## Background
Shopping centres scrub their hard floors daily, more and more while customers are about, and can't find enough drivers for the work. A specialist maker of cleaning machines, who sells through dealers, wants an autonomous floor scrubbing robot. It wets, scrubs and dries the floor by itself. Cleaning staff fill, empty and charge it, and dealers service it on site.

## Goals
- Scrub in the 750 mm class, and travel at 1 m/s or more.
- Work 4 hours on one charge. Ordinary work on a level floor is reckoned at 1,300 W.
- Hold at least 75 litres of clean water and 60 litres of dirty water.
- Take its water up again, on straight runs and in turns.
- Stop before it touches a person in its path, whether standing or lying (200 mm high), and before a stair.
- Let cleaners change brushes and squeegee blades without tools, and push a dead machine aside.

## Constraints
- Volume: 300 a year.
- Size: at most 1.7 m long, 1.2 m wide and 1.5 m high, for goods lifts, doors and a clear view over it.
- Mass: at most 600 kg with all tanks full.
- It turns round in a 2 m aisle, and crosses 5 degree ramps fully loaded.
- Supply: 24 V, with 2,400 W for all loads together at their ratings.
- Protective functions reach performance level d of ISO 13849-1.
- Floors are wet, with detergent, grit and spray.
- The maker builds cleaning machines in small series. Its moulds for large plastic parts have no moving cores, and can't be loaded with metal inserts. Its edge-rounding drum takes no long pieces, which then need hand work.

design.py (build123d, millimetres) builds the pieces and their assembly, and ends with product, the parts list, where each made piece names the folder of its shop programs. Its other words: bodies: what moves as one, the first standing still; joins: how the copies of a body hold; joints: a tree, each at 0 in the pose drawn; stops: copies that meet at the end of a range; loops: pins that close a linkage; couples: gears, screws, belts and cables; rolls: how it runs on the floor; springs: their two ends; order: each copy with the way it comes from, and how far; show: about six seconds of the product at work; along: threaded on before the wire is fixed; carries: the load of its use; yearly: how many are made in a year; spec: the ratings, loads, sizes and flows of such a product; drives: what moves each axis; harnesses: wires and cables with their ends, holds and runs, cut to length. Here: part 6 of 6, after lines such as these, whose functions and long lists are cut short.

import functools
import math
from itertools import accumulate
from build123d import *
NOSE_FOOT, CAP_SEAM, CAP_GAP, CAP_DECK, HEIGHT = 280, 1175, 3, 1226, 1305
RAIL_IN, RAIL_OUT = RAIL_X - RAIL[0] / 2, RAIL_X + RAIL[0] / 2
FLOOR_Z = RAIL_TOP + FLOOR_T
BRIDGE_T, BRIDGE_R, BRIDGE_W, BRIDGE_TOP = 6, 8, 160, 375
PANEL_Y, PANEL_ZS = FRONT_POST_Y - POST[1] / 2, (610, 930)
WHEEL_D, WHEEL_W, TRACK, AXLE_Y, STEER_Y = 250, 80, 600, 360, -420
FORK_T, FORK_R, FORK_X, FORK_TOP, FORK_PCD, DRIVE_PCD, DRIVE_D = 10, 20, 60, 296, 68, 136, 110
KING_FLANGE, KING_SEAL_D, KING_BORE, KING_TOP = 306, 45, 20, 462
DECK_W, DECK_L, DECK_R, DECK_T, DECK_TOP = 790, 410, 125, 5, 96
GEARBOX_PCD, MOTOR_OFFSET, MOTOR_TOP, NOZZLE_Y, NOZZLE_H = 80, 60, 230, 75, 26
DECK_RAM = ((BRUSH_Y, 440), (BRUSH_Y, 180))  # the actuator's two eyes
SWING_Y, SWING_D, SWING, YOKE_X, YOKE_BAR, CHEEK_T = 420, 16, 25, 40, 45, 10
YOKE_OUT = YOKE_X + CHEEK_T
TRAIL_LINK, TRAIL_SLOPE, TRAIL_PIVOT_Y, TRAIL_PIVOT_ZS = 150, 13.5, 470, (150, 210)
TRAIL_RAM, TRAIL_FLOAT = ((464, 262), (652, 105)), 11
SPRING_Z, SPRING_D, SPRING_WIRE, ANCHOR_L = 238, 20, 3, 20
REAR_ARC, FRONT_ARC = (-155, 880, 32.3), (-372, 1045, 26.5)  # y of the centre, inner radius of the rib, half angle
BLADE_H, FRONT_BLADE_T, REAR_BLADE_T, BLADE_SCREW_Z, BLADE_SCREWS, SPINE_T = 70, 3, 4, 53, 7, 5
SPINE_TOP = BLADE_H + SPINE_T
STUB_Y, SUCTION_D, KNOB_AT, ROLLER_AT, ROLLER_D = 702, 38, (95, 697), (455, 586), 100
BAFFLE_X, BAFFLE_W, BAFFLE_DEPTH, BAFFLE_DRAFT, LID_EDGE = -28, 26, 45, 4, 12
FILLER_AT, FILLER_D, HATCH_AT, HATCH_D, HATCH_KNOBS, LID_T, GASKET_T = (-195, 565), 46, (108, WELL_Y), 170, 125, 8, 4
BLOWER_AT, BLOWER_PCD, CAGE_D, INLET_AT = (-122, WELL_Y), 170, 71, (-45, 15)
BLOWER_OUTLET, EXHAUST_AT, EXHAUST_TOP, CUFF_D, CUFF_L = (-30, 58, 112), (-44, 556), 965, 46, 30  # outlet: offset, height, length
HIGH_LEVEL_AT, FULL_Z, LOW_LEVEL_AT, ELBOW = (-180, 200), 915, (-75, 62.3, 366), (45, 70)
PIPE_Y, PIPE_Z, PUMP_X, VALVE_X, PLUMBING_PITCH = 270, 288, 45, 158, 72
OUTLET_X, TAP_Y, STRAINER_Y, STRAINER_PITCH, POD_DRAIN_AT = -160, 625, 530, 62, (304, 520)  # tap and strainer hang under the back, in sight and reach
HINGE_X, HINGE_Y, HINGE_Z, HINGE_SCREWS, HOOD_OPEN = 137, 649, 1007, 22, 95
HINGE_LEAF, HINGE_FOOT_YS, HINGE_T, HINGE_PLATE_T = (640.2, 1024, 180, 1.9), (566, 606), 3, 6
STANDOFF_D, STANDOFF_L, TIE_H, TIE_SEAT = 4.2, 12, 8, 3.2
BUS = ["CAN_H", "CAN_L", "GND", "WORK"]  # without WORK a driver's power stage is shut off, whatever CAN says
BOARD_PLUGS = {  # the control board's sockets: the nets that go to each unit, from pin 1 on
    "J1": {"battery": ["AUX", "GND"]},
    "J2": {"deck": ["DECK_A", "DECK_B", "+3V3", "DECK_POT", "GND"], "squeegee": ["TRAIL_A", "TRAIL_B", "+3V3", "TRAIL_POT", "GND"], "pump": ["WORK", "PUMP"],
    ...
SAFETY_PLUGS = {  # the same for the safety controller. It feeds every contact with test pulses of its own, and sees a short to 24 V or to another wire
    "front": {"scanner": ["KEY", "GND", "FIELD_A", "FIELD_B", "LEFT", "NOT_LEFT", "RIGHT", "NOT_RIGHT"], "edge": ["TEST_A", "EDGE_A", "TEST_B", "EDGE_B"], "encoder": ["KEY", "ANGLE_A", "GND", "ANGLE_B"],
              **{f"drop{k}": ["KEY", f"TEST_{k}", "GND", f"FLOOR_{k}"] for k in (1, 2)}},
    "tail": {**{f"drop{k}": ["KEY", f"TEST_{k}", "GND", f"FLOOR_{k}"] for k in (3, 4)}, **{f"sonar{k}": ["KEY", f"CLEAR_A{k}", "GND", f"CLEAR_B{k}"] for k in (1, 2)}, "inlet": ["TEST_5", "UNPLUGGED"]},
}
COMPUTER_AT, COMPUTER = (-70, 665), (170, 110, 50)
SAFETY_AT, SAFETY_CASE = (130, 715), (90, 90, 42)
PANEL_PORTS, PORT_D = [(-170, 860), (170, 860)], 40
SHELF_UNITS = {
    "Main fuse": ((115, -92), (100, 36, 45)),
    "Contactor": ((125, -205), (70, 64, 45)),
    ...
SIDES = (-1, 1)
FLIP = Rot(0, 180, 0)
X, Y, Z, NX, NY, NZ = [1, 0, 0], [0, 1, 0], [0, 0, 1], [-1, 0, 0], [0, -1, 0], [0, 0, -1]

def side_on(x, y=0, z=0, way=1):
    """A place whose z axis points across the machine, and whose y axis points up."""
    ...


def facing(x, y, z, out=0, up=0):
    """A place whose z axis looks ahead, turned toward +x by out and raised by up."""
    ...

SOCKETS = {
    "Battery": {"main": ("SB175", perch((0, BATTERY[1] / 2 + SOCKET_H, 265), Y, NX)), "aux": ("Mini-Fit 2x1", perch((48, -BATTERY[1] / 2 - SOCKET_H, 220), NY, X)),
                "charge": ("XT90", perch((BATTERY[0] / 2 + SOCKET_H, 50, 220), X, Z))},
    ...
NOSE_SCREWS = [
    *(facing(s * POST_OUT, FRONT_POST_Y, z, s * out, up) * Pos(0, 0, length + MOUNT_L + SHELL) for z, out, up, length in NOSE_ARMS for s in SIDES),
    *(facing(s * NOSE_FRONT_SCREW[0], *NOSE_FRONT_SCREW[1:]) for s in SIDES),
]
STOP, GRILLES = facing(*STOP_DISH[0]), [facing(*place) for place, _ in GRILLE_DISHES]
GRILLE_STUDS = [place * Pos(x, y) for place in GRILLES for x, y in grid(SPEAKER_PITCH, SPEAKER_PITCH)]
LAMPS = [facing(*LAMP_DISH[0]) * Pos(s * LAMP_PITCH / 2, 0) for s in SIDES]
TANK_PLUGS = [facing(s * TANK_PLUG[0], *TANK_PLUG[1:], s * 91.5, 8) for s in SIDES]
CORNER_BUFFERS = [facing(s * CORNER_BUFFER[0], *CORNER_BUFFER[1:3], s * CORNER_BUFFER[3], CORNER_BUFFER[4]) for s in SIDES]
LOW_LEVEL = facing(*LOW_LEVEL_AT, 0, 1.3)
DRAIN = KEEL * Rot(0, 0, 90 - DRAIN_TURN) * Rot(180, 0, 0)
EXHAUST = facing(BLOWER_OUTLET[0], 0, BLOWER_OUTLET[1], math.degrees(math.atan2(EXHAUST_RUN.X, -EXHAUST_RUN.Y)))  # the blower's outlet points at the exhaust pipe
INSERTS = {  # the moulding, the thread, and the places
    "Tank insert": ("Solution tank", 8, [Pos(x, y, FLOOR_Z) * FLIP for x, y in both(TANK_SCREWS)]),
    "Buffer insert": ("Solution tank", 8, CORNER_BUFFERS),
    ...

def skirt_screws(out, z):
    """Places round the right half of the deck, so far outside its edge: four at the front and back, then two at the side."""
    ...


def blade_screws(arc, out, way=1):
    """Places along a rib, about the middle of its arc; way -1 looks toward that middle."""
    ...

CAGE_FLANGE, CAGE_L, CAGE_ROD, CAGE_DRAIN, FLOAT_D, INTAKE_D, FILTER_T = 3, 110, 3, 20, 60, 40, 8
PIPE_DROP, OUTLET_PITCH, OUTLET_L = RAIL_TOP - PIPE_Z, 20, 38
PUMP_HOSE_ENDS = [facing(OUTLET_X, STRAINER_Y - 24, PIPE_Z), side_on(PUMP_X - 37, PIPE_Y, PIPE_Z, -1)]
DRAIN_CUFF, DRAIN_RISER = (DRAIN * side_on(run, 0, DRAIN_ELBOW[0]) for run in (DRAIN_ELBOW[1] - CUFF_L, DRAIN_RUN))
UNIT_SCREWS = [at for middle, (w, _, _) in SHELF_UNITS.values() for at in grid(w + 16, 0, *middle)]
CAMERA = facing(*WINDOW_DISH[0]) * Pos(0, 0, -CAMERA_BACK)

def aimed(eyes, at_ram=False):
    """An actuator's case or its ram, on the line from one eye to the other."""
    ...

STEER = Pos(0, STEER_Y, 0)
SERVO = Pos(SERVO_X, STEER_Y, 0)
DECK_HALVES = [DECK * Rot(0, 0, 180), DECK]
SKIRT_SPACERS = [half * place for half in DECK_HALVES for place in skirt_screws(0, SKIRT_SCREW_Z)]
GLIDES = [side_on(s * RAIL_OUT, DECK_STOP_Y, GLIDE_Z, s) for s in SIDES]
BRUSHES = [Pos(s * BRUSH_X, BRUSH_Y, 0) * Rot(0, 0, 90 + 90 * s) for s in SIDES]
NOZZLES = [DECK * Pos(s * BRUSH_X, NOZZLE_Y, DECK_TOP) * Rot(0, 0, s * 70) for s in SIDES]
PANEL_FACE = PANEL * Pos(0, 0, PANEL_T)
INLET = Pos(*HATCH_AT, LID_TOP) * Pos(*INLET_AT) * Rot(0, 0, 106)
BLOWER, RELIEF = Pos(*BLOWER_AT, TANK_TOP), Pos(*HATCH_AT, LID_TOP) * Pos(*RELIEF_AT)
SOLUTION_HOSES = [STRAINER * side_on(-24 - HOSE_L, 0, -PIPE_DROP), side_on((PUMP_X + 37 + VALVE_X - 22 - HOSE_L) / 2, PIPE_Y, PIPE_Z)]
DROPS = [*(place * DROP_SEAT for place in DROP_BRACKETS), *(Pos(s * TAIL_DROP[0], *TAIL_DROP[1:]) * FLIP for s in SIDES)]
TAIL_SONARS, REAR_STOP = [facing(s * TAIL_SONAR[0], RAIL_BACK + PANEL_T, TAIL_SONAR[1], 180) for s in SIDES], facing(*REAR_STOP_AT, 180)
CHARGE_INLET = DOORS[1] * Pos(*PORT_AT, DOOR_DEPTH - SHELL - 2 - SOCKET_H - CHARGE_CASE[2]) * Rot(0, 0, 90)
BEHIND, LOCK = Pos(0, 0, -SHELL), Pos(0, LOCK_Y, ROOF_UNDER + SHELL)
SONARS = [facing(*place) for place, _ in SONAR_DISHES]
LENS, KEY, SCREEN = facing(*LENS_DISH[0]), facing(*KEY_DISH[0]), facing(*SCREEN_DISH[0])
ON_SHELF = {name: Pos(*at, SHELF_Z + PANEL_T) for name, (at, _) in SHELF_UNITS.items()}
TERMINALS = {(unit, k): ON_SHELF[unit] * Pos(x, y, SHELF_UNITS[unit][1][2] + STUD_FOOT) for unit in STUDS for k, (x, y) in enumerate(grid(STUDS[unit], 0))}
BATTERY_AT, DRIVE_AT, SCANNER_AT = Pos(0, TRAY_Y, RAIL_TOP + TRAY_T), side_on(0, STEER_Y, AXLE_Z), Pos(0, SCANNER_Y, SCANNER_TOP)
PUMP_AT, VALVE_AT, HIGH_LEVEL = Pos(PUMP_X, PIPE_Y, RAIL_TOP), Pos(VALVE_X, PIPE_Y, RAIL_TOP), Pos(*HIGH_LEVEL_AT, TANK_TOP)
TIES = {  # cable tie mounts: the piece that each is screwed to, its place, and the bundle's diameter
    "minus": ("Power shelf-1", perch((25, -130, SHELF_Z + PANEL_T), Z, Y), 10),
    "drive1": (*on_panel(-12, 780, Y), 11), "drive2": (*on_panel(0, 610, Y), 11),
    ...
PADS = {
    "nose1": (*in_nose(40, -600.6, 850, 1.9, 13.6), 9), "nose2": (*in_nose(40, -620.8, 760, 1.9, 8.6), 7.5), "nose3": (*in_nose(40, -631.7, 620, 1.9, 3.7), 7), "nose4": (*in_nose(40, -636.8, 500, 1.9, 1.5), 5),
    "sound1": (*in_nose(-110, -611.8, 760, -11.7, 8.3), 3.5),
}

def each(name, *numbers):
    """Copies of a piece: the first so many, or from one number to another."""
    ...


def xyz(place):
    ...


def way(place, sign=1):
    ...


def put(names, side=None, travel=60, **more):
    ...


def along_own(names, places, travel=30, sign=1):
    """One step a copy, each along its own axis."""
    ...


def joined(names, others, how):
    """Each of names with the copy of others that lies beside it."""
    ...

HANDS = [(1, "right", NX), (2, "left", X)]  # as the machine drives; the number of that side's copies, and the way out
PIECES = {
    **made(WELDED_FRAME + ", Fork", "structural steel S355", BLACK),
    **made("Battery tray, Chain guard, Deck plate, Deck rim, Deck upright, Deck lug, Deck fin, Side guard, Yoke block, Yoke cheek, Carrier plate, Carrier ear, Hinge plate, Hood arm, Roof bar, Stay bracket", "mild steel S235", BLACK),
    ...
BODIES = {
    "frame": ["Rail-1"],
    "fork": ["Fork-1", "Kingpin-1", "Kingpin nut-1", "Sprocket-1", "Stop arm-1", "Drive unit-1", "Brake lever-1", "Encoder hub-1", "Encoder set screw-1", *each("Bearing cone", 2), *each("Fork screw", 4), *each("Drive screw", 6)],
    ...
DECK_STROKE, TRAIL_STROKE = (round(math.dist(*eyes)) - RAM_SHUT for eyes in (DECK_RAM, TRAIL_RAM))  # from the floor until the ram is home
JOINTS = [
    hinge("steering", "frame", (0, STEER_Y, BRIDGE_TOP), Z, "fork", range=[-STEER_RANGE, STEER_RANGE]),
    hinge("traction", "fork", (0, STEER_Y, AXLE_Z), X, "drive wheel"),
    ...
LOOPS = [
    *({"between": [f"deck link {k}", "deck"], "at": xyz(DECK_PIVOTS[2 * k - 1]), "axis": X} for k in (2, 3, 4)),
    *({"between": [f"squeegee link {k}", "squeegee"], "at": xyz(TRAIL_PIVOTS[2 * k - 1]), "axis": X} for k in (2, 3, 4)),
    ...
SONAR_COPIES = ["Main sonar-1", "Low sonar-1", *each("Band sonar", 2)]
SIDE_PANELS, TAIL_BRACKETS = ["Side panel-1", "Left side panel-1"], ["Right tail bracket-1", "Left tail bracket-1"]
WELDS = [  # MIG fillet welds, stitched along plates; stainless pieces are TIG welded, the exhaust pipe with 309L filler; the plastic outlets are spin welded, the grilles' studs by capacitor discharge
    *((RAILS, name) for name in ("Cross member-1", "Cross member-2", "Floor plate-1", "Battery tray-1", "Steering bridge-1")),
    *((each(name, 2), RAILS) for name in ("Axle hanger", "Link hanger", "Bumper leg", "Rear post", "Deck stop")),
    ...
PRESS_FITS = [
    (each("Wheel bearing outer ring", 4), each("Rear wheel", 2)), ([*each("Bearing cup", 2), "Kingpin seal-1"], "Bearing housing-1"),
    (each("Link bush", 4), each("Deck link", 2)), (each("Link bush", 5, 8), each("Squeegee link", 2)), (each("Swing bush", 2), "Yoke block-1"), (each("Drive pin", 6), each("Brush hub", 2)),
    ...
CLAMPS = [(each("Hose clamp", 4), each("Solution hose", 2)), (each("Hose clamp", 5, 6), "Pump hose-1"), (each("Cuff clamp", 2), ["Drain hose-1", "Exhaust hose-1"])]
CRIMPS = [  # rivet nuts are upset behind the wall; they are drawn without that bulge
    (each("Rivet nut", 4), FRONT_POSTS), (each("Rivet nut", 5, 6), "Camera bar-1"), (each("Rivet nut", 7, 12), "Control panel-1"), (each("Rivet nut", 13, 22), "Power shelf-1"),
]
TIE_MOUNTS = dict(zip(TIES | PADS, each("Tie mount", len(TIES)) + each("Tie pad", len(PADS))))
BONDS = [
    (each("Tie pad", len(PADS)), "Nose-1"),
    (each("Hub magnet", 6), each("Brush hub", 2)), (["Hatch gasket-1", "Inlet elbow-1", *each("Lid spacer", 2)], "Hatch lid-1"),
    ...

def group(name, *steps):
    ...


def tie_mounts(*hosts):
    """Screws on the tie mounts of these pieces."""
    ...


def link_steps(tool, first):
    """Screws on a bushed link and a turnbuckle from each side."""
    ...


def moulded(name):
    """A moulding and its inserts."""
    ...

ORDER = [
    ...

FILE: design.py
    # Brush deck
    group("brush deck", put("Deck plate-1"), put(each("Deck rim", 2), NZ), put("Deck lug-1", Z), put("Deck lug-2", Z), put(each("Deck upright", 2) + each("Deck fin", 2), Z), put(each("Nozzle", 2), Z, 30), put(each("Nozzle nut", 2), NZ, 20),
          *(step for k, hand, out in HANDS for step in (
              put([f"Brush motor-{k}", f"Brush shaft-{k}"], Z), put(each("Gearbox screw", 4 * k - 3, 4 * k), NZ, 30), put(f"Hub key-{k}", [-out[0], 0, 0], 10),
              group(f"{hand} brush hub", put(f"Brush hub-{k}"), put(each("Drive pin", 3 * k - 2, 3 * k) + each("Hub magnet", 3 * k - 2, 3 * k), NZ, 30)),
              put(f"@{hand} brush hub", NZ), put(f"Hub washer-{k}", NZ, 10), put(f"Hub screw-{k}", NZ, 20))),
          put("Deck skirt-1", NY, 220), put("Rear skirt-1", Y, 220), *along_own(each("Skirt spacer", 12), SKIRT_SPACERS, 15),
          *(step for k, _, out in HANDS for step in (
              put(f"Skirt band-{k}", out, 420), *along_own(each("Skirt screw", 4 * k - 3, 4 * k), [DECK_HALVES[k - 1] * at for at in skirt_screws(0, 0)]), put(f"Side guard-{k}", out), put(each("Guard screw", 2 * k - 1, 2 * k), out, 20)))),
    *along_own(each("Deck glide", 2), GLIDES, 20), put("@brush deck", NZ, 260), *link_steps("Deck", 1),
    put(["Actuator-1", "Ram-1"], path=[[0, 75, 0], [0, 0, 200], [0, 400, 0]]), put(each("Lift pin", 2), NX, 47), put(each("Pin clip", 2), NY, 20),
    # Squeegee mount
    group("swing yoke", put("Yoke block-1"), put("Yoke cheek-1", NX), put("Yoke cheek-2", X), put("Swing bush-1", NZ, 30), put("Swing bush-2", Z, 30), put("Spring anchor-1", NX, 20), put("Spring anchor-3", X, 20)),
    put("@swing yoke", Y), put("Swing pin-1", path=[[0, 0, 78], [140, 0, 0], [0, 0, -300]]), put("Swing clip-1", NY, 25), put("Spring anchor-2", X, 20), put("Spring anchor-4", NX, 20),
    *(group(f"{hand} castor", put([f"{name}-{k}" for name in ("Squeegee castor", "Swivel fork", "Squeegee wheel")]), put(f"Height nut-{k}", Z, 40)) for k, hand, _ in HANDS),
    group("carrier", put("Carrier plate-1"), put(each("Carrier ear", 2), Z), put("@right castor", NZ, 40), put("@left castor", NZ, 40), put(each("Castor nut", 2), Z, 30)),
    put(["Actuator-2", "Ram-2"], NZ, 60), put(each("Pin spacer", 2), path=[[0, -45, 0], [140, 0, 0], [0, 0, -300]]), put("Squeegee pin-1", NX, 110), put("Pin clip-3", Y, 20),
    put("@carrier", NZ, 120), put(each("Pin spacer", 3, 4), Y, 40), put("Squeegee pin-2", NX, 110), put("Pin clip-4", Y, 20), *link_steps("Squeegee", 5), put(each("Centring spring", 2), Y, 40),
    # Tanks and plumbing
    group("clean tank", *moulded("Solution tank"), put(["Tank tap-1", *each("Pod drain", 2)], NZ, 30), put("Filler cap-1", Z, 30),
          *along_own(each("Vent plug", 2) + each("Corner buffer", 2), TANK_PLUGS + CORNER_BUFFERS), put(["Side switch-1", "Side switch grommet-1"], way(LOW_LEVEL), 95)),
    put("@clean tank", Z, 700), put(each("Wide washer", 6), NZ, 20), put(each("Tank screw", 6), NZ, 25),
    *(group(f"clipped hose {k}", put(f"Solution hose-{k}"), put(f"Hose clamp-{2 * k - 1}", way(at, -1), 20), put(f"Hose clamp-{2 * k}", way(at), 20)) for k, at in enumerate(SOLUTION_HOSES, 1)),
    put("@clipped hose 1", path=[[0, -70, 0], [0, 0, -300]]), put("Strainer-1", NY, 20),
    group("plumbing", put("Pump-1"), put("@clipped hose 2", X, 20), put("Solenoid valve-1", X, 20)), put("@plumbing", NZ, 150), put(each("Plumbing screw", 6), NZ, 20),
    *along_own(each("Hose clamp", 5, 6), PUMP_HOSE_ENDS, 16), put("Pump hose-1", in_place="threaded"),

    group("drain", put("Drain hose-1"), put("Cuff clamp-1", way(DRAIN_CUFF, -1), 25)), group("exhaust", put("Exhaust hose-1"), put("Cuff clamp-2", way(EXHAUST, -1), 25)),
    group("dirty tank", *moulded("Recovery tank"), put("Drain elbow-1", way(DRAIN), 20), put(["Level switch-1", "Switch grommet-1"], Z, 115)),
    put("@dirty tank", Z, 700), put("@drain", way(DRAIN_CUFF), 200),
    group("float valve", put("Cage floor-1"), put(each("Cage rod", 4), Z), put("Float ball-1", Z, 120), put("Cage flange-1", Z)),
    put("@float valve", Z, 120), put("Intake filter-1", path=[[0, 0, -CAGE_L], [HATCH_AT[0] - BLOWER_AT[0], 0, 0], [0, 0, 300]]), put("Float seat-1", Z), group("blower", put("Blower-1"), put("Blower gasket-1", NZ), put("@exhaust", way(EXHAUST))),
    put("@blower", Z), put(each("Blower screw", 3), Z, 30), put("Debris basket-1", Z, 120),
    group("hatch", put("Hatch lid-1"), put(["Hatch gasket-1", *each("Lid spacer", 2)], NZ), put(["Inlet elbow-1", "Relief valve-1"], Z), put("Relief nut-1", NZ, 20)),
    put("@hatch", Z), put(each("Hatch knob", 2), Z, 30),
    *(put([f"Hinge foot-{k}", f"Hinge leaf-{k}"], Z) for k in (1, 2)), put(each("Stay bracket", 2), Z), put(each("Hinge washer", 4), Z, 25), put(each("Hinge screw", 4), Z, 25),
    # Electrics
    put("Battery-1", X, 600), put(each("Battery screw", 2), Y, 20), put("Power shelf-1", Z, 100), put(each("Shelf screw", 4), Z, 20), *tie_mounts("Power shelf-1"),
    put(each("Rivet nut", 13, 22), Z, 20), put([f"{name}-1" for name in SHELF_UNITS], Z), put(each("Unit screw", len(UNIT_SCREWS)), Z, 20),
    group("controls", put("Control panel-1"), *tie_mounts("Control panel-1"), put(each("Standoff", 6) + each("Grommet", 2), Y, 20), put(each("Rivet nut", 7, 12), NY, 20),
          put(["Control board-1", "Computer-1", "Safety controller-1", *each("Nose strut", 2)], NY),
          put(each("Board screw", 6) + each("Computer screw", 4) + each("Unit screw", 11, 12), NY, 20), put(each("Strut screw", 2), Y, 20)),
    put("@controls", NY, 100), put(each("Tower screw", 4), NY, 20),
    group("depth camera", put("Camera bracket-1"), put("Depth camera-1", way(CAMERA)), put(each("Camera screw", 2), way(CAMERA, -1), 20)), put("@depth camera", Z), put(each("Tower screw", 5, 6), Z, 20),
    *along_own([*each("Drop sensor", 4), *each("Tail sonar", 2), "Rear stop button-1", "Charge inlet-1", *each("Inlet screw", 2)], [*DROPS, *TAIL_SONARS, REAR_STOP, *[CHARGE_INLET] * 3], 50),
    *along_own(each("Sensor nut", 5, 6), DROPS, 38, -1), put("Button nut-3", NY, 44),
    *(step for k, _, out in HANDS for step in (
        put(f"Sensor nut-{k + 6}", path=[[0, 0, 38], [-40 * out[0], 0, 0], [0, 0, -60], [0, 200, 0]]), put(f"Sensor nut-{k + 8}", path=[[0, -48, 0], [0, 0, -300]]))),
    put("Scanner bracket-1", NY), put(each("Bracket screw", 2), NY, 20), put("Scanner-1", NY), put(each("Scanner screw", 4), Z, 20),
    put(each("Bus bar", 2), Z, 30), put(each("Terminal nut", len(TERMINALS)), Z, 30), put(each("Terminal boot", len(TERMINALS)), Z, 30),
    # Shells
    group("bumper", *moulded("Bumper")), put("@bumper", NY, 380), put(each("Wide washer", 7, 10), NZ, 20), put(each("Bumper screw", 4), NZ, 25),
    put("Safety edge-1", NZ), put("Edge strip-1", NZ), put(each("Edge screw", 8), NZ, 20),
    *along_own(each("Shell mount", 6), NOSE_SCREWS),
    *(group(f"{hand} grille", put(f"Grille-{k}"), put(each("Grille stud", 4 * k - 3, 4 * k), way(GRILLES[k - 1], -1), 20)) for k, hand, _ in HANDS),
    group("nose", put("Nose-1"), *along_own(each("Tie pad", len(PADS)), [place for _, place, _ in PADS.values()], 20), put("Window-1", way(CAMERA), 20),
          *along_own([f"@{hand} grille" for _, hand, _ in HANDS], GRILLES), *along_own(each("Speaker", 2), GRILLES, 30, -1), *along_own(each("Speaker nut", 8), GRILLE_STUDS, 15, -1),
          *along_own([*SONAR_COPIES, "Colour camera-1", *each("Lamp", 2), "Key switch-1", "Stop button-1"], [*SONARS, LENS, *LAMPS, KEY, STOP], 50),
          *along_own([*each("Sensor nut", 4), "Camera nut-1", *each("Lamp nut", 2), *each("Button nut", 2)], [*SONARS, LENS, *LAMPS, KEY, STOP], 42, -1)),
    put("@nose", NY, 700), *along_own(each("Shell washer", 3, 8), NOSE_SCREWS), *along_own(each("Nose screw", 6), NOSE_SCREWS),
    group("cap", put("Cap-1"), put("Screen-1", way(SCREEN), 20), put(each("Screen screw", 4), way(SCREEN, -1), 15), put(each("Crown stud", 2), NZ, 20), put(each("Crown post", 2), NZ, 20)),
    *(step for k, hand, out in HANDS for step in (
        group(f"{hand} sill", put(f"{hand.title()} sill-1"), *(put(each(name, 2 * k - 1, 2 * k), [-out[0], 0, 0], 30) for name in ("Sill stud", "Sill nut"))),
        put(f"@{hand} sill", out), put(each("Sill nut", 2 * k + 3, 2 * k + 4), [-out[0], 0, 0], 12),
        group(f"{hand} panel", put(SIDE_PANELS[k - 1]), put([f"Panel hanger-{k}", *each("Panel hook", 2 * k - 1, 2 * k)], [-out[0], 0, 0])),
        put(f"@{hand} panel", path=[[0, 0, 30], [130 * out[0], 0, 0]]), put(each("Hanger screw", 2 * k - 1, 2 * k), path=[[0, 0, 30], [300 * out[0], 0, 0]]))),
    put("Inlet cap-1", way(CHARGE_INLET), 20), put("@cap", Z, 240), put(each("Shell washer", 2), Z, 20), put(each("Cap screw", 2), Z, 20),
    *(put(f"Crown screw-{k}", path=[[0, 0, -70], [0, 200, 0], [450 * out[0], 0, 0]]) for k, _, out in HANDS),
    group("hood frame", put("Roof bar-1"), put(each("Hood arm", 2), NZ), put(each("Hinge plate", 2), Y),
          *(step for k, _, out in HANDS for step in (put([f"Gas spring-{k}", f"Gas spring rod-{k}"], out, 20), put(f"Stay screw-{k}", out, 30)))),
    group("hood", put("Hood-1"), put("@hood frame", path=[[0, -20, -20], [0, 0, -250]]), put(each("Hood buffer", 2), NZ, 20),
          put(["Hood lock-1", "Lock plug-1"], Z, 35), put("Lock nut-1", NZ, 30)),
    put("@hood", path=[[0, -3, 3], [0, 0, 560]]), put(each("Hood screw", 4), way(facing(0, *HINGE_LEAF)), 20),
    *(put(f"Stay screw-{k + 2}", path=[[-60 * out[0], 0, 0], [0, 20, -42], [0, 200, 0]]) for k, _, out in HANDS),
    *(put(name, path=[[0, 0, -15], [0, 200, 0], [0, 250, -130], [0, 0, -90], [0, 250, 0]]) for name in ("Lock cam-1", "Cam screw-1")),  # a fitter lifts the hood for these
    # Tools
    group("squeegee", put("Squeegee spine-1"), put(each("Knob nut", 2) + each("Roller nut", 2), NZ), put(["Front rib-1", "Rear rib-1"], NZ), put(["Suction stub-1", *each("Squeegee handle", 2)], Z),
          put(each("End seal", 2), NZ), put("Front blade-1", NY), put("Front band-1", NY), put("Rear blade-1", Y), put("Rear band-1", Y),
          *along_own(each("Blade screw", 2 * BLADE_SCREWS), blade_screws(FRONT_ARC, 0, -1) + blade_screws(REAR_ARC, 0)), put(each("Tip roller", 2), Z), put(each("Roller screw", 2), Z)),
    put("@squeegee", Y, 200), put(each("Squeegee knob", 2), Z, 20), *(put([f"Brush-{k}", f"Brush ring-{k}"], NZ) for k in (1, 2)),
]


# ---- Wiring
UNITS = {  # copy: its sockets, and its place
    **{f"{name}-1": (name, place) for name, place in {
        **ON_SHELF, "Battery": BATTERY_AT, "Drive unit": DRIVE_AT, "Scanner": SCANNER_AT, "Pump": PUMP_AT, "Solenoid valve": VALVE_AT, "Safety edge": Location(),
        "Steering servo": SERVO * Pos(0, 0, BRIDGE_TOP), "Steering encoder": STEER * Pos(0, 0, BRIDGE_TOP), "Blower": BLOWER, "Computer": PANEL_FACE * Pos(*COMPUTER_AT),
        "Depth camera": CAMERA, "Colour camera": LENS, "Screen": SCREEN, "Key switch": KEY, "Rear stop button": REAR_STOP, "Charge inlet": CHARGE_INLET, "Safety controller": PANEL_FACE * Pos(*SAFETY_AT)}.items()},
    **{f"{name}-{k}": (name, place) for name, places in {
        "Brush motor": [at * Pos(0, 0, DECK_TOP) for at in BRUSHES], "Actuator": [aimed(DECK_RAM), aimed(TRAIL_RAM)], "Level switch": [HIGH_LEVEL], "Drop sensor": DROPS,
        "Tail sonar": TAIL_SONARS, "Lamp": LAMPS, "Stop button": [STOP], "Speaker": [at * BEHIND * FLIP for at in GRILLES]}.items() for k, place in enumerate(places, 1)},
    **{copy: ("Sonar", place) for copy, place in zip(SONAR_COPIES, SONARS)},
    "Side switch-1": ("Level switch", LOW_LEVEL),
}
COLOURS = {"GND": "black", "AUX": "red", "KEY_IN": "red", "KEY_OUT": "red", "KEY": "red", "WORK": "orange", "+5V": "violet", "+3V3": "grey", "CAN_H": "yellow", "CAN_L": "green"}


def plug(copy, socket="in", **more):
    unit, place = UNITS[copy]
    kind, mouth = SOCKETS[unit][socket]
    return {"on": copy, "by": kind, "at": xyz(place * mouth), "out": way(place * mouth), "row": way(place * mouth * Rot(0, 90, 0)), **more}


def lug(unit, stud, out):
    return {"on": f"{unit}-1", "by": "ring M8", "at": xyz(TERMINALS[unit, stud]), "out": out, "row": Z}


def harness(name, ends, runs, wires=(), cables=(), after="Scanner screw-1", **more_holds):
    """Its holds are the tie mounts that its runs name, and any more that are given."""
    used = {stop for run in runs for stop in (run["via"] if isinstance(run, dict) else run) if isinstance(stop, str)}
    holds = {tie: {"tie": TIE_MOUNTS[tie], "at": xyz(place * Pos(0, 0, TIE_H + d / 2)), "along": way(place * Rot(0, 90, 0))} for tie, (_, place, d) in (TIES | PADS).items() if tie in used}
    return {"name": name, "after": after, "ends": ends, "holds": holds | more_holds, "runs": runs, "wires": list(wires), "cables": list(cables)}


def pair(name, a, b, run, size, amps, nets=("POWER", "GND")):
    """Two sleeved power wires from one plug to another."""
    return harness(name, {"a": a, "b": b}, [braid("a", *run, "b")], [[net, f"a.{pin}", f"b.{pin}", f"{size} {colour}", amps] for pin, net, colour in zip((1, 2), nets, ("red", "black"))])


def fan_out(ref, units, heavy=()):
    """The wires from one socket to its units; heavy gives size and amps of a unit's first two wires, where signal wire won't do."""
    pins = [(end, pin, net) for end, nets in units.items() for pin, net in enumerate(nets, 1)]
    for k, (end, pin, net) in enumerate(pins, 1):
        size, amps = heavy[end] if end in heavy and pin <= 2 else ("AWG24", 0.1)
        yield [net, f"{ref}.{k}", f"{end}.{pin}", f"{size} flex {COLOURS.get(net, ('brown', 'white', 'pink', 'blue')[pin % 4])}", amps]


def from_board(name, refs, ends, runs, heavy=(), at_board=(), **more):
    """A harness from sockets of the control board."""
    wires = [wire for ref in refs for wire in fan_out(ref, BOARD_PLUGS[ref], heavy)]
    return harness(name, {**{ref: {"board": "Control board-1", "ref": ref, **dict(at_board)} for ref in refs}, **ends}, runs, wires, **more)


def from_safety(socket, ends, runs):
    """A harness from a socket of the safety controller."""
    return harness(socket.title(), {socket: plug("Safety controller-1", socket, keyed="by length"), **ends}, runs, fan_out(socket, SAFETY_PLUGS[socket]))


def hose(name, kind, d, a, run, b, after, **holds):
    """From one (copy, place of its barb) to another."""
    ends = {end: {"on": copy, "by": "fitting", "at": xyz(place), "out": way(place)} for end, (copy, place) in (("a", a), ("b", b))}
    return harness(name, ends, [["a", *run, "b"]], cables=[{"kind": kind, "d": d, "colour": "black", "from": "a", "to": "b"}], after=after, **holds)


def braid(*via):
    return {"via": list(via), "cover": "braid"}


def twisted(*via):
    return {"via": list(via), "cover": "twisted"}


def port(side, rise, aside=0):
    """The way through one of the control panel's grommets, from its front."""
    x, z = PANEL_PORTS[side > 0]
    return [[x + aside, PANEL_Y - 25, z + rise], [x + aside, PANEL_Y + 15, z + rise]]


HARNESSES = [
    harness("Battery", {"battery": plug("Battery-1", "main"), "fuse": lug("Main fuse", 0, Y), "bar": lug("Breaker block", 0, Y)},
            [["battery", 300, [45, 25, 670], "fuse"], ["battery", 300, [0, 20, 660], [20, -50, 720], "minus", 185, "bar"]],
            [["BATTERY", "battery.1", "fuse.1", "35 mm2 flex red", 75], ["GND", "battery.2", "bar.1", "35 mm2 flex black", 75]]),
    pair("Charge", plug("Charge inlet-1", "battery"), plug("Battery-1", "charge"), [180, [292, -120, 570]], "AWG8 silicone", 40, ("CHARGE", "GND")),
    pair("Traction supply", plug("Breaker block-1", "traction", keyed="by length"), plug("Traction driver-1", "supply", keyed="pins, where the outputs have sockets"), [180, [0, -320, 825]], "AWG8 silicone", 30),
    pair("Brush supply", plug("Breaker block-1", "brushes", keyed="by length"), plug("Brush driver-1", "supply", keyed="pins, where the outputs have sockets"), [225, [0, -235, 835]], "AWG8 silicone", 38),
    pair("Servo supply", plug("Breaker block-1", "servo", keyed="yellow housing"), plug("Steering servo-1", "supply"), [145, [120, -368, 800], "servo1", 160], "AWG14 silicone", 10),
    pair("Blower supply", plug("Breaker block-1", "blower", keyed="black housing"), plug("Blower-1", "supply"), [300, [130, -320, 900], "air1", 265, [190, -50, 978], "air2", 153, "air3", 390, [-100, 0, 1030], [-108, 130, 1110]], "AWG12 silicone", 20),
    harness("Traction", {"motor": plug("Traction driver-1", "motor", keyed="sockets", fitted_in_place=True), "feedback": plug("Traction driver-1", "feedback", keyed="grey housing", fitted_in_place=True), "wheel": plug("Drive unit-1"),
                         "safety": plug("Safety controller-1", "wheel", fitted_in_place=True)},
            [braid("safety", 405, [112, -455, 825], *port(1, 0, -10), [60, -372, 860], "drive1"), ["motor", 155, [-35, -368, 830], "drive1"], ["feedback", 185, [-48, -372, 835], "drive1"],
             braid("drive1", 174, "drive2", 435, [0, STEER_Y, KING_TOP + 20], [0, STEER_Y, FORK_TOP + 10], [24, STEER_Y + 25, 264], "wheel")],
            [["DRIVE_A", "motor.1", "wheel.1", "AWG10 silicone red", 30], ["DRIVE_B", "motor.2", "wheel.2", "AWG10 silicone black", 30],
             *([net, f"feedback.{k}", f"wheel.{k + 2}", f"AWG24 flex {colour}", 0.8] for k, (net, colour) in enumerate(
                 {"BRAKE_A": "orange", "BRAKE_B": "brown", "COUNT_5V": "violet", "COUNT_A": "white", "COUNT_B": "blue", "COUNT_0V": "grey"}.items(), 1)),
             *([net, f"safety.{k}", f"wheel.{k + 8}", f"AWG24 flex {colour}", 0.1] for k, (net, colour) in enumerate(
                 {"SPEED_5V": "red", "SPEED_A": "yellow", "SPEED_B": "green", "SPEED_0V": "black", "TEST_6": "pink", "BRAKE_READY": "white"}.items(), 1))]),
    pair("Right brush", plug("Brush driver-1", "right", keyed="by length"), plug("Brush motor-1"), [240, [-55, -75, 800], [-65, -40, 720], "brush1", 535, [-260, -40, 510]], "4 mm2 flex", 19, ("RIGHT_A", "RIGHT_B")),
    pair("Left brush", plug("Brush driver-1", "left", keyed="by length"), plug("Brush motor-2"), [280, [-10, -85, 805], [55, -42, 725], "brush2", 500, [250, -40, 510]], "4 mm2 flex", 19, ("LEFT_A", "LEFT_B")),
    from_board("Board supply", ["J1"], {"battery": plug("Battery-1", "aux")}, [braid("J1", 125, [30, -468, 790], "aux2", 112, "aux1", 140, [48, -405, 560], "battery")], {"battery": ("AWG16", 8)}),
    from_board("Computer", ["J6"], {"computer": plug("Computer-1", "supply")}, [twisted("J6", 105, [-16, -462, 785], "computer")], {"computer": ("AWG22", 1.7)}),
    from_board("Driver bus", ["J5"], {"driver": plug("Traction driver-1", "bus")}, [twisted("J5", 330, [-110, -470, 835], *port(-1, -9), [-160, -335, 810], "driver")]),
    harness("Brush bus", {"a": plug("Traction driver-1", "onward"), "b": plug("Brush driver-1", "bus")}, [twisted("a", 160, [-157, -228, 790], "b")],
            [[net, f"a.{k}", f"b.{k}", f"AWG24 flex {COLOURS[net]}", 0.1] for k, net in enumerate(BUS, 1)]),
    from_board("Servo bus", ["J4"], {"servo": plug("Steering servo-1", "bus"), "coil": plug("Contactor-1", "coil")},
               [twisted("J4", 325, [120, -470, 870], *port(1, -8), [165, -388, 800], "bus1", 170, "servo"), braid("J4", 435, [120, -475, 895], *port(1, 8), [155, -260, 840], "coil")]),
    from_board("Body", ["J2"], {"deck": plug("Actuator-1"), "squeegee": plug("Actuator-2"), "pump": plug("Pump-1", keyed="by length"), "valve": plug("Solenoid valve-1", keyed="by length"),
                                "low": plug("Side switch-1"), "high": plug("Level switch-1"), "blower": plug("Blower-1", "enable"), "stop2": plug("Rear stop button-1", exit=Z)},
               [braid("J2", 395, [-112, -490, 890], *port(-1, 6), [-190, -335, 930], "body1", 173, "body2", 235, [-188, 10, 935], [-205, 38, 890], "body3", 184, "body4", 184, "body5", 365, [-190, 45, 330], [-192, 95, 255], "body6", 92, "body7"),
                braid("body2", 125, "top1"), braid("top1", 320, [-150, 130, 1090], "blower"), braid("top1", 270, [-195, 100, 1060], [-185, 170, 1100], "high"),
                braid("top1", 560, [-120, 110, 1025], [BAFFLE_X, 230, 1020], [BAFFLE_X, 380, 1020], "hose", 215, [-62, 590, 1020], "stop2"),
                braid("body4", 205, [-205, 34, 560], [-180, 16, 515], "lift1", 110, [-90, 5, 520], [-62, -10, 515], "lift2"), braid("lift2", 100, [-56, -5, 430], "deck"), braid("lift2", 150, [-75, -25, 400], "low"),
                braid("body7", 124, [-200, 322, 260], "water1"), braid("water1", 92, "water2", 125, [20, 345, 254], "pump"), braid("water2", 240, [120, 350, 250], "valve"),
                braid("body7", 200, [-205, 345, 260], [-165, 392, 264], "lift3", 190, [-70, 455, 285], "squeegee")],
               {"deck": ("AWG22", 2), "squeegee": ("AWG22", 2), "pump": ("AWG22", 1.3), "valve": ("AWG22", 0.3)},
               hose={"tie": "Exhaust hose-1", "at": xyz(BLOWER * EXHAUST * Pos(0, -CUFF_D / 2 - 2.5, 170)), "along": way(EXHAUST)}),
    from_board("Safety link", ["J7"], {"safety": plug("Safety controller-1", "board")}, [twisted("J7", 110, [75, -475, 815], "safety")], {"safety": ("AWG22", 0.8)}),
    from_safety("front", {"scanner": plug("Scanner-1", "supply"), "encoder": plug("Steering encoder-1", keyed="by length"), "edge": plug("Safety edge-1", after="Safety edge-1"), **{f"drop{k}": plug(f"Drop sensor-{k}", keyed="by length") for k in (1, 2)}},
                [braid("front", 48, "front1", 270, [80, -428, 540], [80, -430, 420], "front2", 205, [115, -590, 335], "scanner"), braid("front1", 270, [55, -520, 490], "encoder"),
                 braid("front1", 415, [50, -455, 565], [-180, -445, 555], "front3", 210, [-250, -445, 380], "drop1"), braid("edge1", 210, [250, -445, 380], "drop2"),
                 braid("front1", 225, [125, -450, 578], [205, -440, 560], "edge1", 210, [249, -435, 390], "edge2", 250, [230, -400, 250], [225, -335, 165], "edge3", 75, [245, -415, 132], "edge")]),
    from_safety("tail", {"inlet": plug("Charge inlet-1", "pilot"), **{f"drop{k}": plug(f"Drop sensor-{k}", keyed="grey housing") for k in (3, 4)}, **{f"sonar{k}": plug(f"Tail sonar-{k}", keyed="black housing") for k in (1, 2)}},
                [braid("tail", 345, [168, -455, 825], *port(1, 0, 9), [235, -345, 915], "tail1", 173, "tail2", 240, [250, 10, 935], [235, 40, 890], "tail3", 184, "tail4", 184, "tail5", 360, [190, 45, 330], [190, 100, 255], "tail6", 92, "tail7", 153, "tail8"),
                 braid("tail3", 235, [280, 25, 740], "inlet"), braid("tail7", 205, [200, 375, 258], [180, 398, 285], "cross1", 133, "cross2", 133, "cross3", 135, [-185, 396, 280], [-208, 400, 258], "tail9"),
                 *(run for k, _, (s, _, _) in HANDS for run in (braid(f"tail{10 - k}", 115, f"sonar{k}"), braid(f"tail{10 - k}", 185, [s * 192, 490, 268], [s * 191, 550, 302], f"drop{k + 2}")))]),
    harness("Scanner data", {"a": plug("Computer-1", "data"), "b": plug("Scanner-1", "data")}, [["a", 245, [-140, -425, 430], "data1", 220, [-145, -590, 335], "b"]], cables=[{"kind": "Cat6", "d": 5.5, "from": "a", "to": "b", "amps": 0.1}]),
    harness("USB", {**{f"port{k}": plug("Computer-1", f"usb{k}", keyed="any socket will do") for k in (1, 2, 3)}, "depth": plug("Depth camera-1"), "colour": plug("Colour camera-1", after="@nose"), "screen": plug("Screen-1", after="@cap")},
            [["port1", 185, [-233, -432, 690], "usb1"], ["port2", 165, [-226, -432, 690], "usb1"], ["port3", 145, [-219, -432, 690], "usb1"],
             ["usb1", 128, "usb2", 100, "usb3", 240, [-150, -490, 1085], "depth"], ["usb3", 435, [-140, -370, 1100], [-30, -235, 1160], "screen"], ["usb2", 310, [-150, -450, 965], [-40, -480, 925], "colour"]],
            cables=[{"kind": "USB cable", "d": 3.8, "from": f"port{k}", "to": end, "amps": 0.8} for k, end in enumerate(("screen", "depth", "colour"), 1)]),
    from_board("Nose", ["J3", "J8"], {"key": plug("Key switch-1"), **{f"sonar{k}": plug(copy, keyed="by length") for k, copy in enumerate(SONAR_COPIES, 1)},
                                      **{f"lamp{k}": plug(f"Lamp-{k}", keyed="by the housing's colour") for k in (1, 2)}, "stop1": plug("Stop button-1")},
               [braid("J3", 235, [30, -520, 950], "nose1", 93, "nose2", 143, "nose3", 122, "nose4"), braid("J8", 220, [70, -520, 930], "nose1"),
                braid("nose1", 325, [-60, -545, 750], "stop1"), ["nose2", 130, [25, -560, 715], "sonar1"],
                ["nose3", 180, [-25, -560, 585], "key"], ["nose3", 150, [0, -585, 560], "lamp1"], ["nose3", 125, [25, -590, 555], "lamp2"],
                ["nose4", 185, [20, -610, 390], "sonar2"], ["nose4", 300, [-90, -590, 420], "sonar3"], ["nose4", 230, [120, -590, 410], "sonar4"]],
               {"key": ("AWG20", 3)}, {"after": "@nose"}, after="Button nut-2"),  # laid in the nose on the bench, and plugged to the board from above
    harness("Sound", {"a": plug("Computer-1", "sound", after="@nose"), **{hand: plug(f"Speaker-{k}") for k, hand, _ in HANDS}},
            [twisted("a", 285, [-75, -520, 830], "sound1", 135, [-120, -555, 705], "right"), twisted("sound1", 360, [-40, -525, 690], [90, -530, 675], "left")],
            [[f"SOUND_{k}{pin}", f"a.{2 * k + pin - 2}", f"{hand}.{pin}", f"AWG24 flex {colour}", 0.6] for k, hand, _ in HANDS for pin, colour in ((1, "white"), (2, "blue"))], after="Button nut-2"),
    hose("Right feed", "PU hose 11x8", 11, ("Solenoid valve-1", facing(VALVE_X - OUTLET_PITCH / 2, PIPE_Y - OUTLET_L, PIPE_Z)), [455, [70, 172, 255], [-60, 135, 165]],
         ("Nozzle-1", NOZZLES[0] * facing(0, NOZZLE_H, NOZZLE_H, 180)), "Plumbing screw-1"),
    hose("Left feed", "PU hose 11x8", 11, ("Solenoid valve-1", facing(VALVE_X + OUTLET_PITCH / 2, PIPE_Y - OUTLET_L, PIPE_Z)), [355, [140, 172, 245], [70, 130, 170]],
         ("Nozzle-2", NOZZLES[1] * facing(0, NOZZLE_H, NOZZLE_H, 180)), "Plumbing screw-1"),
    # The suction hose is a stretch hose, which shortens as the squeegee rises; it is laid as one of fixed length
    hose("Suction", "black corrugated hose 44x38", 44, ("Suction stub-1", Pos(0, STUB_Y, SPINE_TOP + 55)), [675, [0, 705, 330], [-25, 640, 540], "pipe", 450, [-14, 595, 950], [12, 515, 1050]],
         ("Inlet elbow-1", INLET * side_on(ELBOW[1], 0, ELBOW[0])), "Squeegee knob-1", pipe={"tie": "Exhaust pipe-1", "at": [EXHAUST_AT[0] + 21, EXHAUST_AT[1] + 36, 760], "along": Z}),
]

product = {
    "name": "Driverless floor scrubber-dryer",
    "yearly": 300,
    "pieces": PIECES,
    "bodies": BODIES,
    "joins": [
        *(join for pairs, how in ((WELDS, "weld"), (PRESS_FITS, "press"), (CLAMPS, "clamp"), (CRIMPS, "crimp"), (BONDS, "glue")) for pair in pairs for join in joined(*pair, how)),
        *joined(each("Hub magnet", 6), each("Brush ring", 2), "magnet"),
        *([f"{host}-1", copy, "press"] for name, (host, _, places) in INSERTS.items() for copy in each(name, len(places))),
        ["Recovery tank-1", "Solution tank-1", "rests"], ["Debris basket-1", "Recovery tank-1", "rests"],
        ["Cage flange-1", "Recovery tank-1", "rests"],  # the squeezed float seat also holds it down
    ],
    "joints": JOINTS,
    "loops": LOOPS,
    "stops": [
        {"joint": "hood", "at": 0, "between": ["Hood buffer-1", "Cap-1"]}, {"joint": "hood", "at": HOOD_OPEN, "between": ["Gas spring rod-1", "Gas spring-1"]},
        *({"joint": "squeegee swing", "at": -out[0] * SWING, "between": [f"Yoke cheek-{k}", "Axle beam-1"]} for k, _, out in HANDS),
    ],
    "couples": [{"follows": "pinion", "drive": "steering", "between": ["Pinion-1", "Sprocket-1"], "belt": "Chain-1"}],
    "springs": [{"copy": f"Centring spring-{k}", "from": ["yoke", [out[0] * (YOKE_OUT + ANCHOR_L), TRAIL_PIVOT_Y, SPRING_Z]], "to": ["frame", [out[0] * (RAIL_OUT - ANCHOR_L), TRAIL_PIVOT_Y, SPRING_Z]]} for k, _, out in HANDS],
    "rolls": {"along": NY, "wheels": [["traction", "Drive wheel-1"], ["right wheel", "Rear wheel-1"], ["left wheel", "Rear wheel-2"]]},
    "drives": [
        {"joint": "traction", "by": ["Drive unit-1", "Drive wheel-1"], "rated": 65, "peak": 120, "speed": 504, "brake": True},
        {"joint": "steering", "by": ["Steering servo-1", "Servo shaft-1"], "rated": 45, "peak": 60, "speed": 60},
        {"joint": "deck lift", "by": ["Actuator-1", "Ram-1"], "rated": 1000, "peak": 1000, "speed": 15, "brake": True},
        {"joint": "squeegee lift", "by": ["Actuator-2", "Ram-2"], "rated": 1000, "peak": 1000, "speed": 15, "brake": True},
        *({"joint": f"{hand} brush", "by": [f"Brush motor-{k}", f"Brush shaft-{k}"], "rated": 18, "peak": 36, "speed": 1200} for k, hand, _ in HANDS),
    ],
    # Supply rails, all from the 24 V battery:
    #   POWER 24 V, 75 A in hard work and 98 A with all motors at their rating: SB175 plug, 150 A fuse, contactor, breaker block (harness Battery, two bus bars); the traction driver precharges it from KEY
    #   CHARGE 40 A: from a wall charger through the capped, fused inlet in the left side panel to the battery's own charge port (Charge)
    #   AUX and +24V, 24 V 8 A: the battery's fused outlet, J1, F1 (Board supply)
    #   KEY_OUT 24 V 3 A: behind the 5 A fuse F2 and the key switch; it feeds the computer, and through the 2 A fuse F4 the thin wires of KEY, 1 A
    #   SAFE 24 V 6 A: behind the force-guided relays K1 and K2; it leaves the board only as WORK, 3 A behind F3, and through the lift bridges
    #   +5V 1 A: converter U2; +3V3 0.3 A: regulator U3
    # Loads and inputs, with their drivers and harnesses:
    #   traction motor 30 A, its brake and encoder: traction driver, 45 A breaker (Traction supply, Traction, Driver bus)
    #   steering servo 10 A: its own driver, 15 A breaker (Servo supply, Servo bus)
    #   brush motors 2 x 19 A: brush driver, which limits the current of each, and 45 A breaker (Brush supply, Right brush, Left brush, Brush bus)
    #   blower 20 A: its own driver, 25 A breaker (Blower supply), enabled by Q5 (Body)
    #   lift actuators 2 A: bridges U5 and U6, only while the brush motors are off; pump and valve: Q1 and Q2; level switches: J2 (Body)
    #   computer: J6 (Computer), with Scanner data, USB to cameras and screen, and Sound; front sonars, lamps and key: J3 (Nose); stop buttons: J8 (Nose) and J2 (Body)
    #   safety controller: J7 (Safety link). It reads scanner, edge, steering encoder and front drop sensors (Front); tail sonars, rear drop sensors and the inlet's contact (Tail); wheel speed and brake switch (Traction)
    # CAN runs across the board from J5 to J4, with 120 ohms at each of the two.
    # Stop circuit, two channels: each relay's coil is fed by its own pulse-tested output of the safety controller, through both stop buttons, and by nothing else.
    #   Either relay drops WORK: the drivers shut off, the contactor opens and the brake closes. The contactor closes again only if it and both relays were seen at rest.
    #   Both outputs stay off while the brake is released by hand, a charger is plugged in, or a wire fails its test. Else the controller picks the guards by the measured speed and steering angle:
    #     ahead, within 5 degrees, to 1.1 m/s: a field 800 deep and 700 of drop warning, for a stop of 410 on a dry floor and 600 on a wet one
    #     turning, to 0.4 m/s: the left or right field, which reaches 250 beside the nose, for a swing of 150 to a stop
    #     creeping, to 0.1 m/s: the smallest field; the edge gives by 18, for a stop of 13
    #     backing, only at creep speed, within 10 degrees and for 300 at a time: tail sonars and rear drop sensors; a front guard that has tripped allows this move and no other
    #   The scanner's plane lies 265 up, in its slot. What lies lower is left to the depth camera: without the computer's running all-clear on CAN the controller allows only creeping.
    "harnesses": HARNESSES,
    "order": ORDER,
    "show": [
        {"move": {"deck lift": DECK_STROKE, "squeegee lift": TRAIL_STROKE, "steering": 60}, "seconds": 1.2},
        {"move": {"deck lift": 0, "squeegee lift": 0, "steering": 0}, "seconds": 1.3},
        {"move": {"roll": 700, "right brush": 1800, "left brush": -1800}, "seconds": 2.2, "steady": True},
        {"move": {"steering": -45, "squeegee swing": 18, "right brush": 2880, "left brush": -2880}, "seconds": 1.3},
    ],
    "carries": [{"on": ["Solution tank-1"], "newtons": 2000}],  # both tanks brim full hold 110 and 79 litres
    "spec": {
        "size": [1010, 1450, HEIGHT], "volts": 24,
        "watts": 2400,  # drive, steering, brushes, blower, pump and electronics together, each at its rating
        "run_hours": 4,  # in ordinary work on a level floor, which takes about 1300 W of the 5.8 kWh
        "grams": 340000,
        "flows": [{"of": "water", "bar": 0.5, "in": [OUTLET_X, TAP_Y, FLOOR_Z], "out": [VALVE_X + s * OUTLET_PITCH / 2, PIPE_Y - OUTLET_L + 3, PIPE_Z], "bore": 4} for s in SIDES],
    },
}
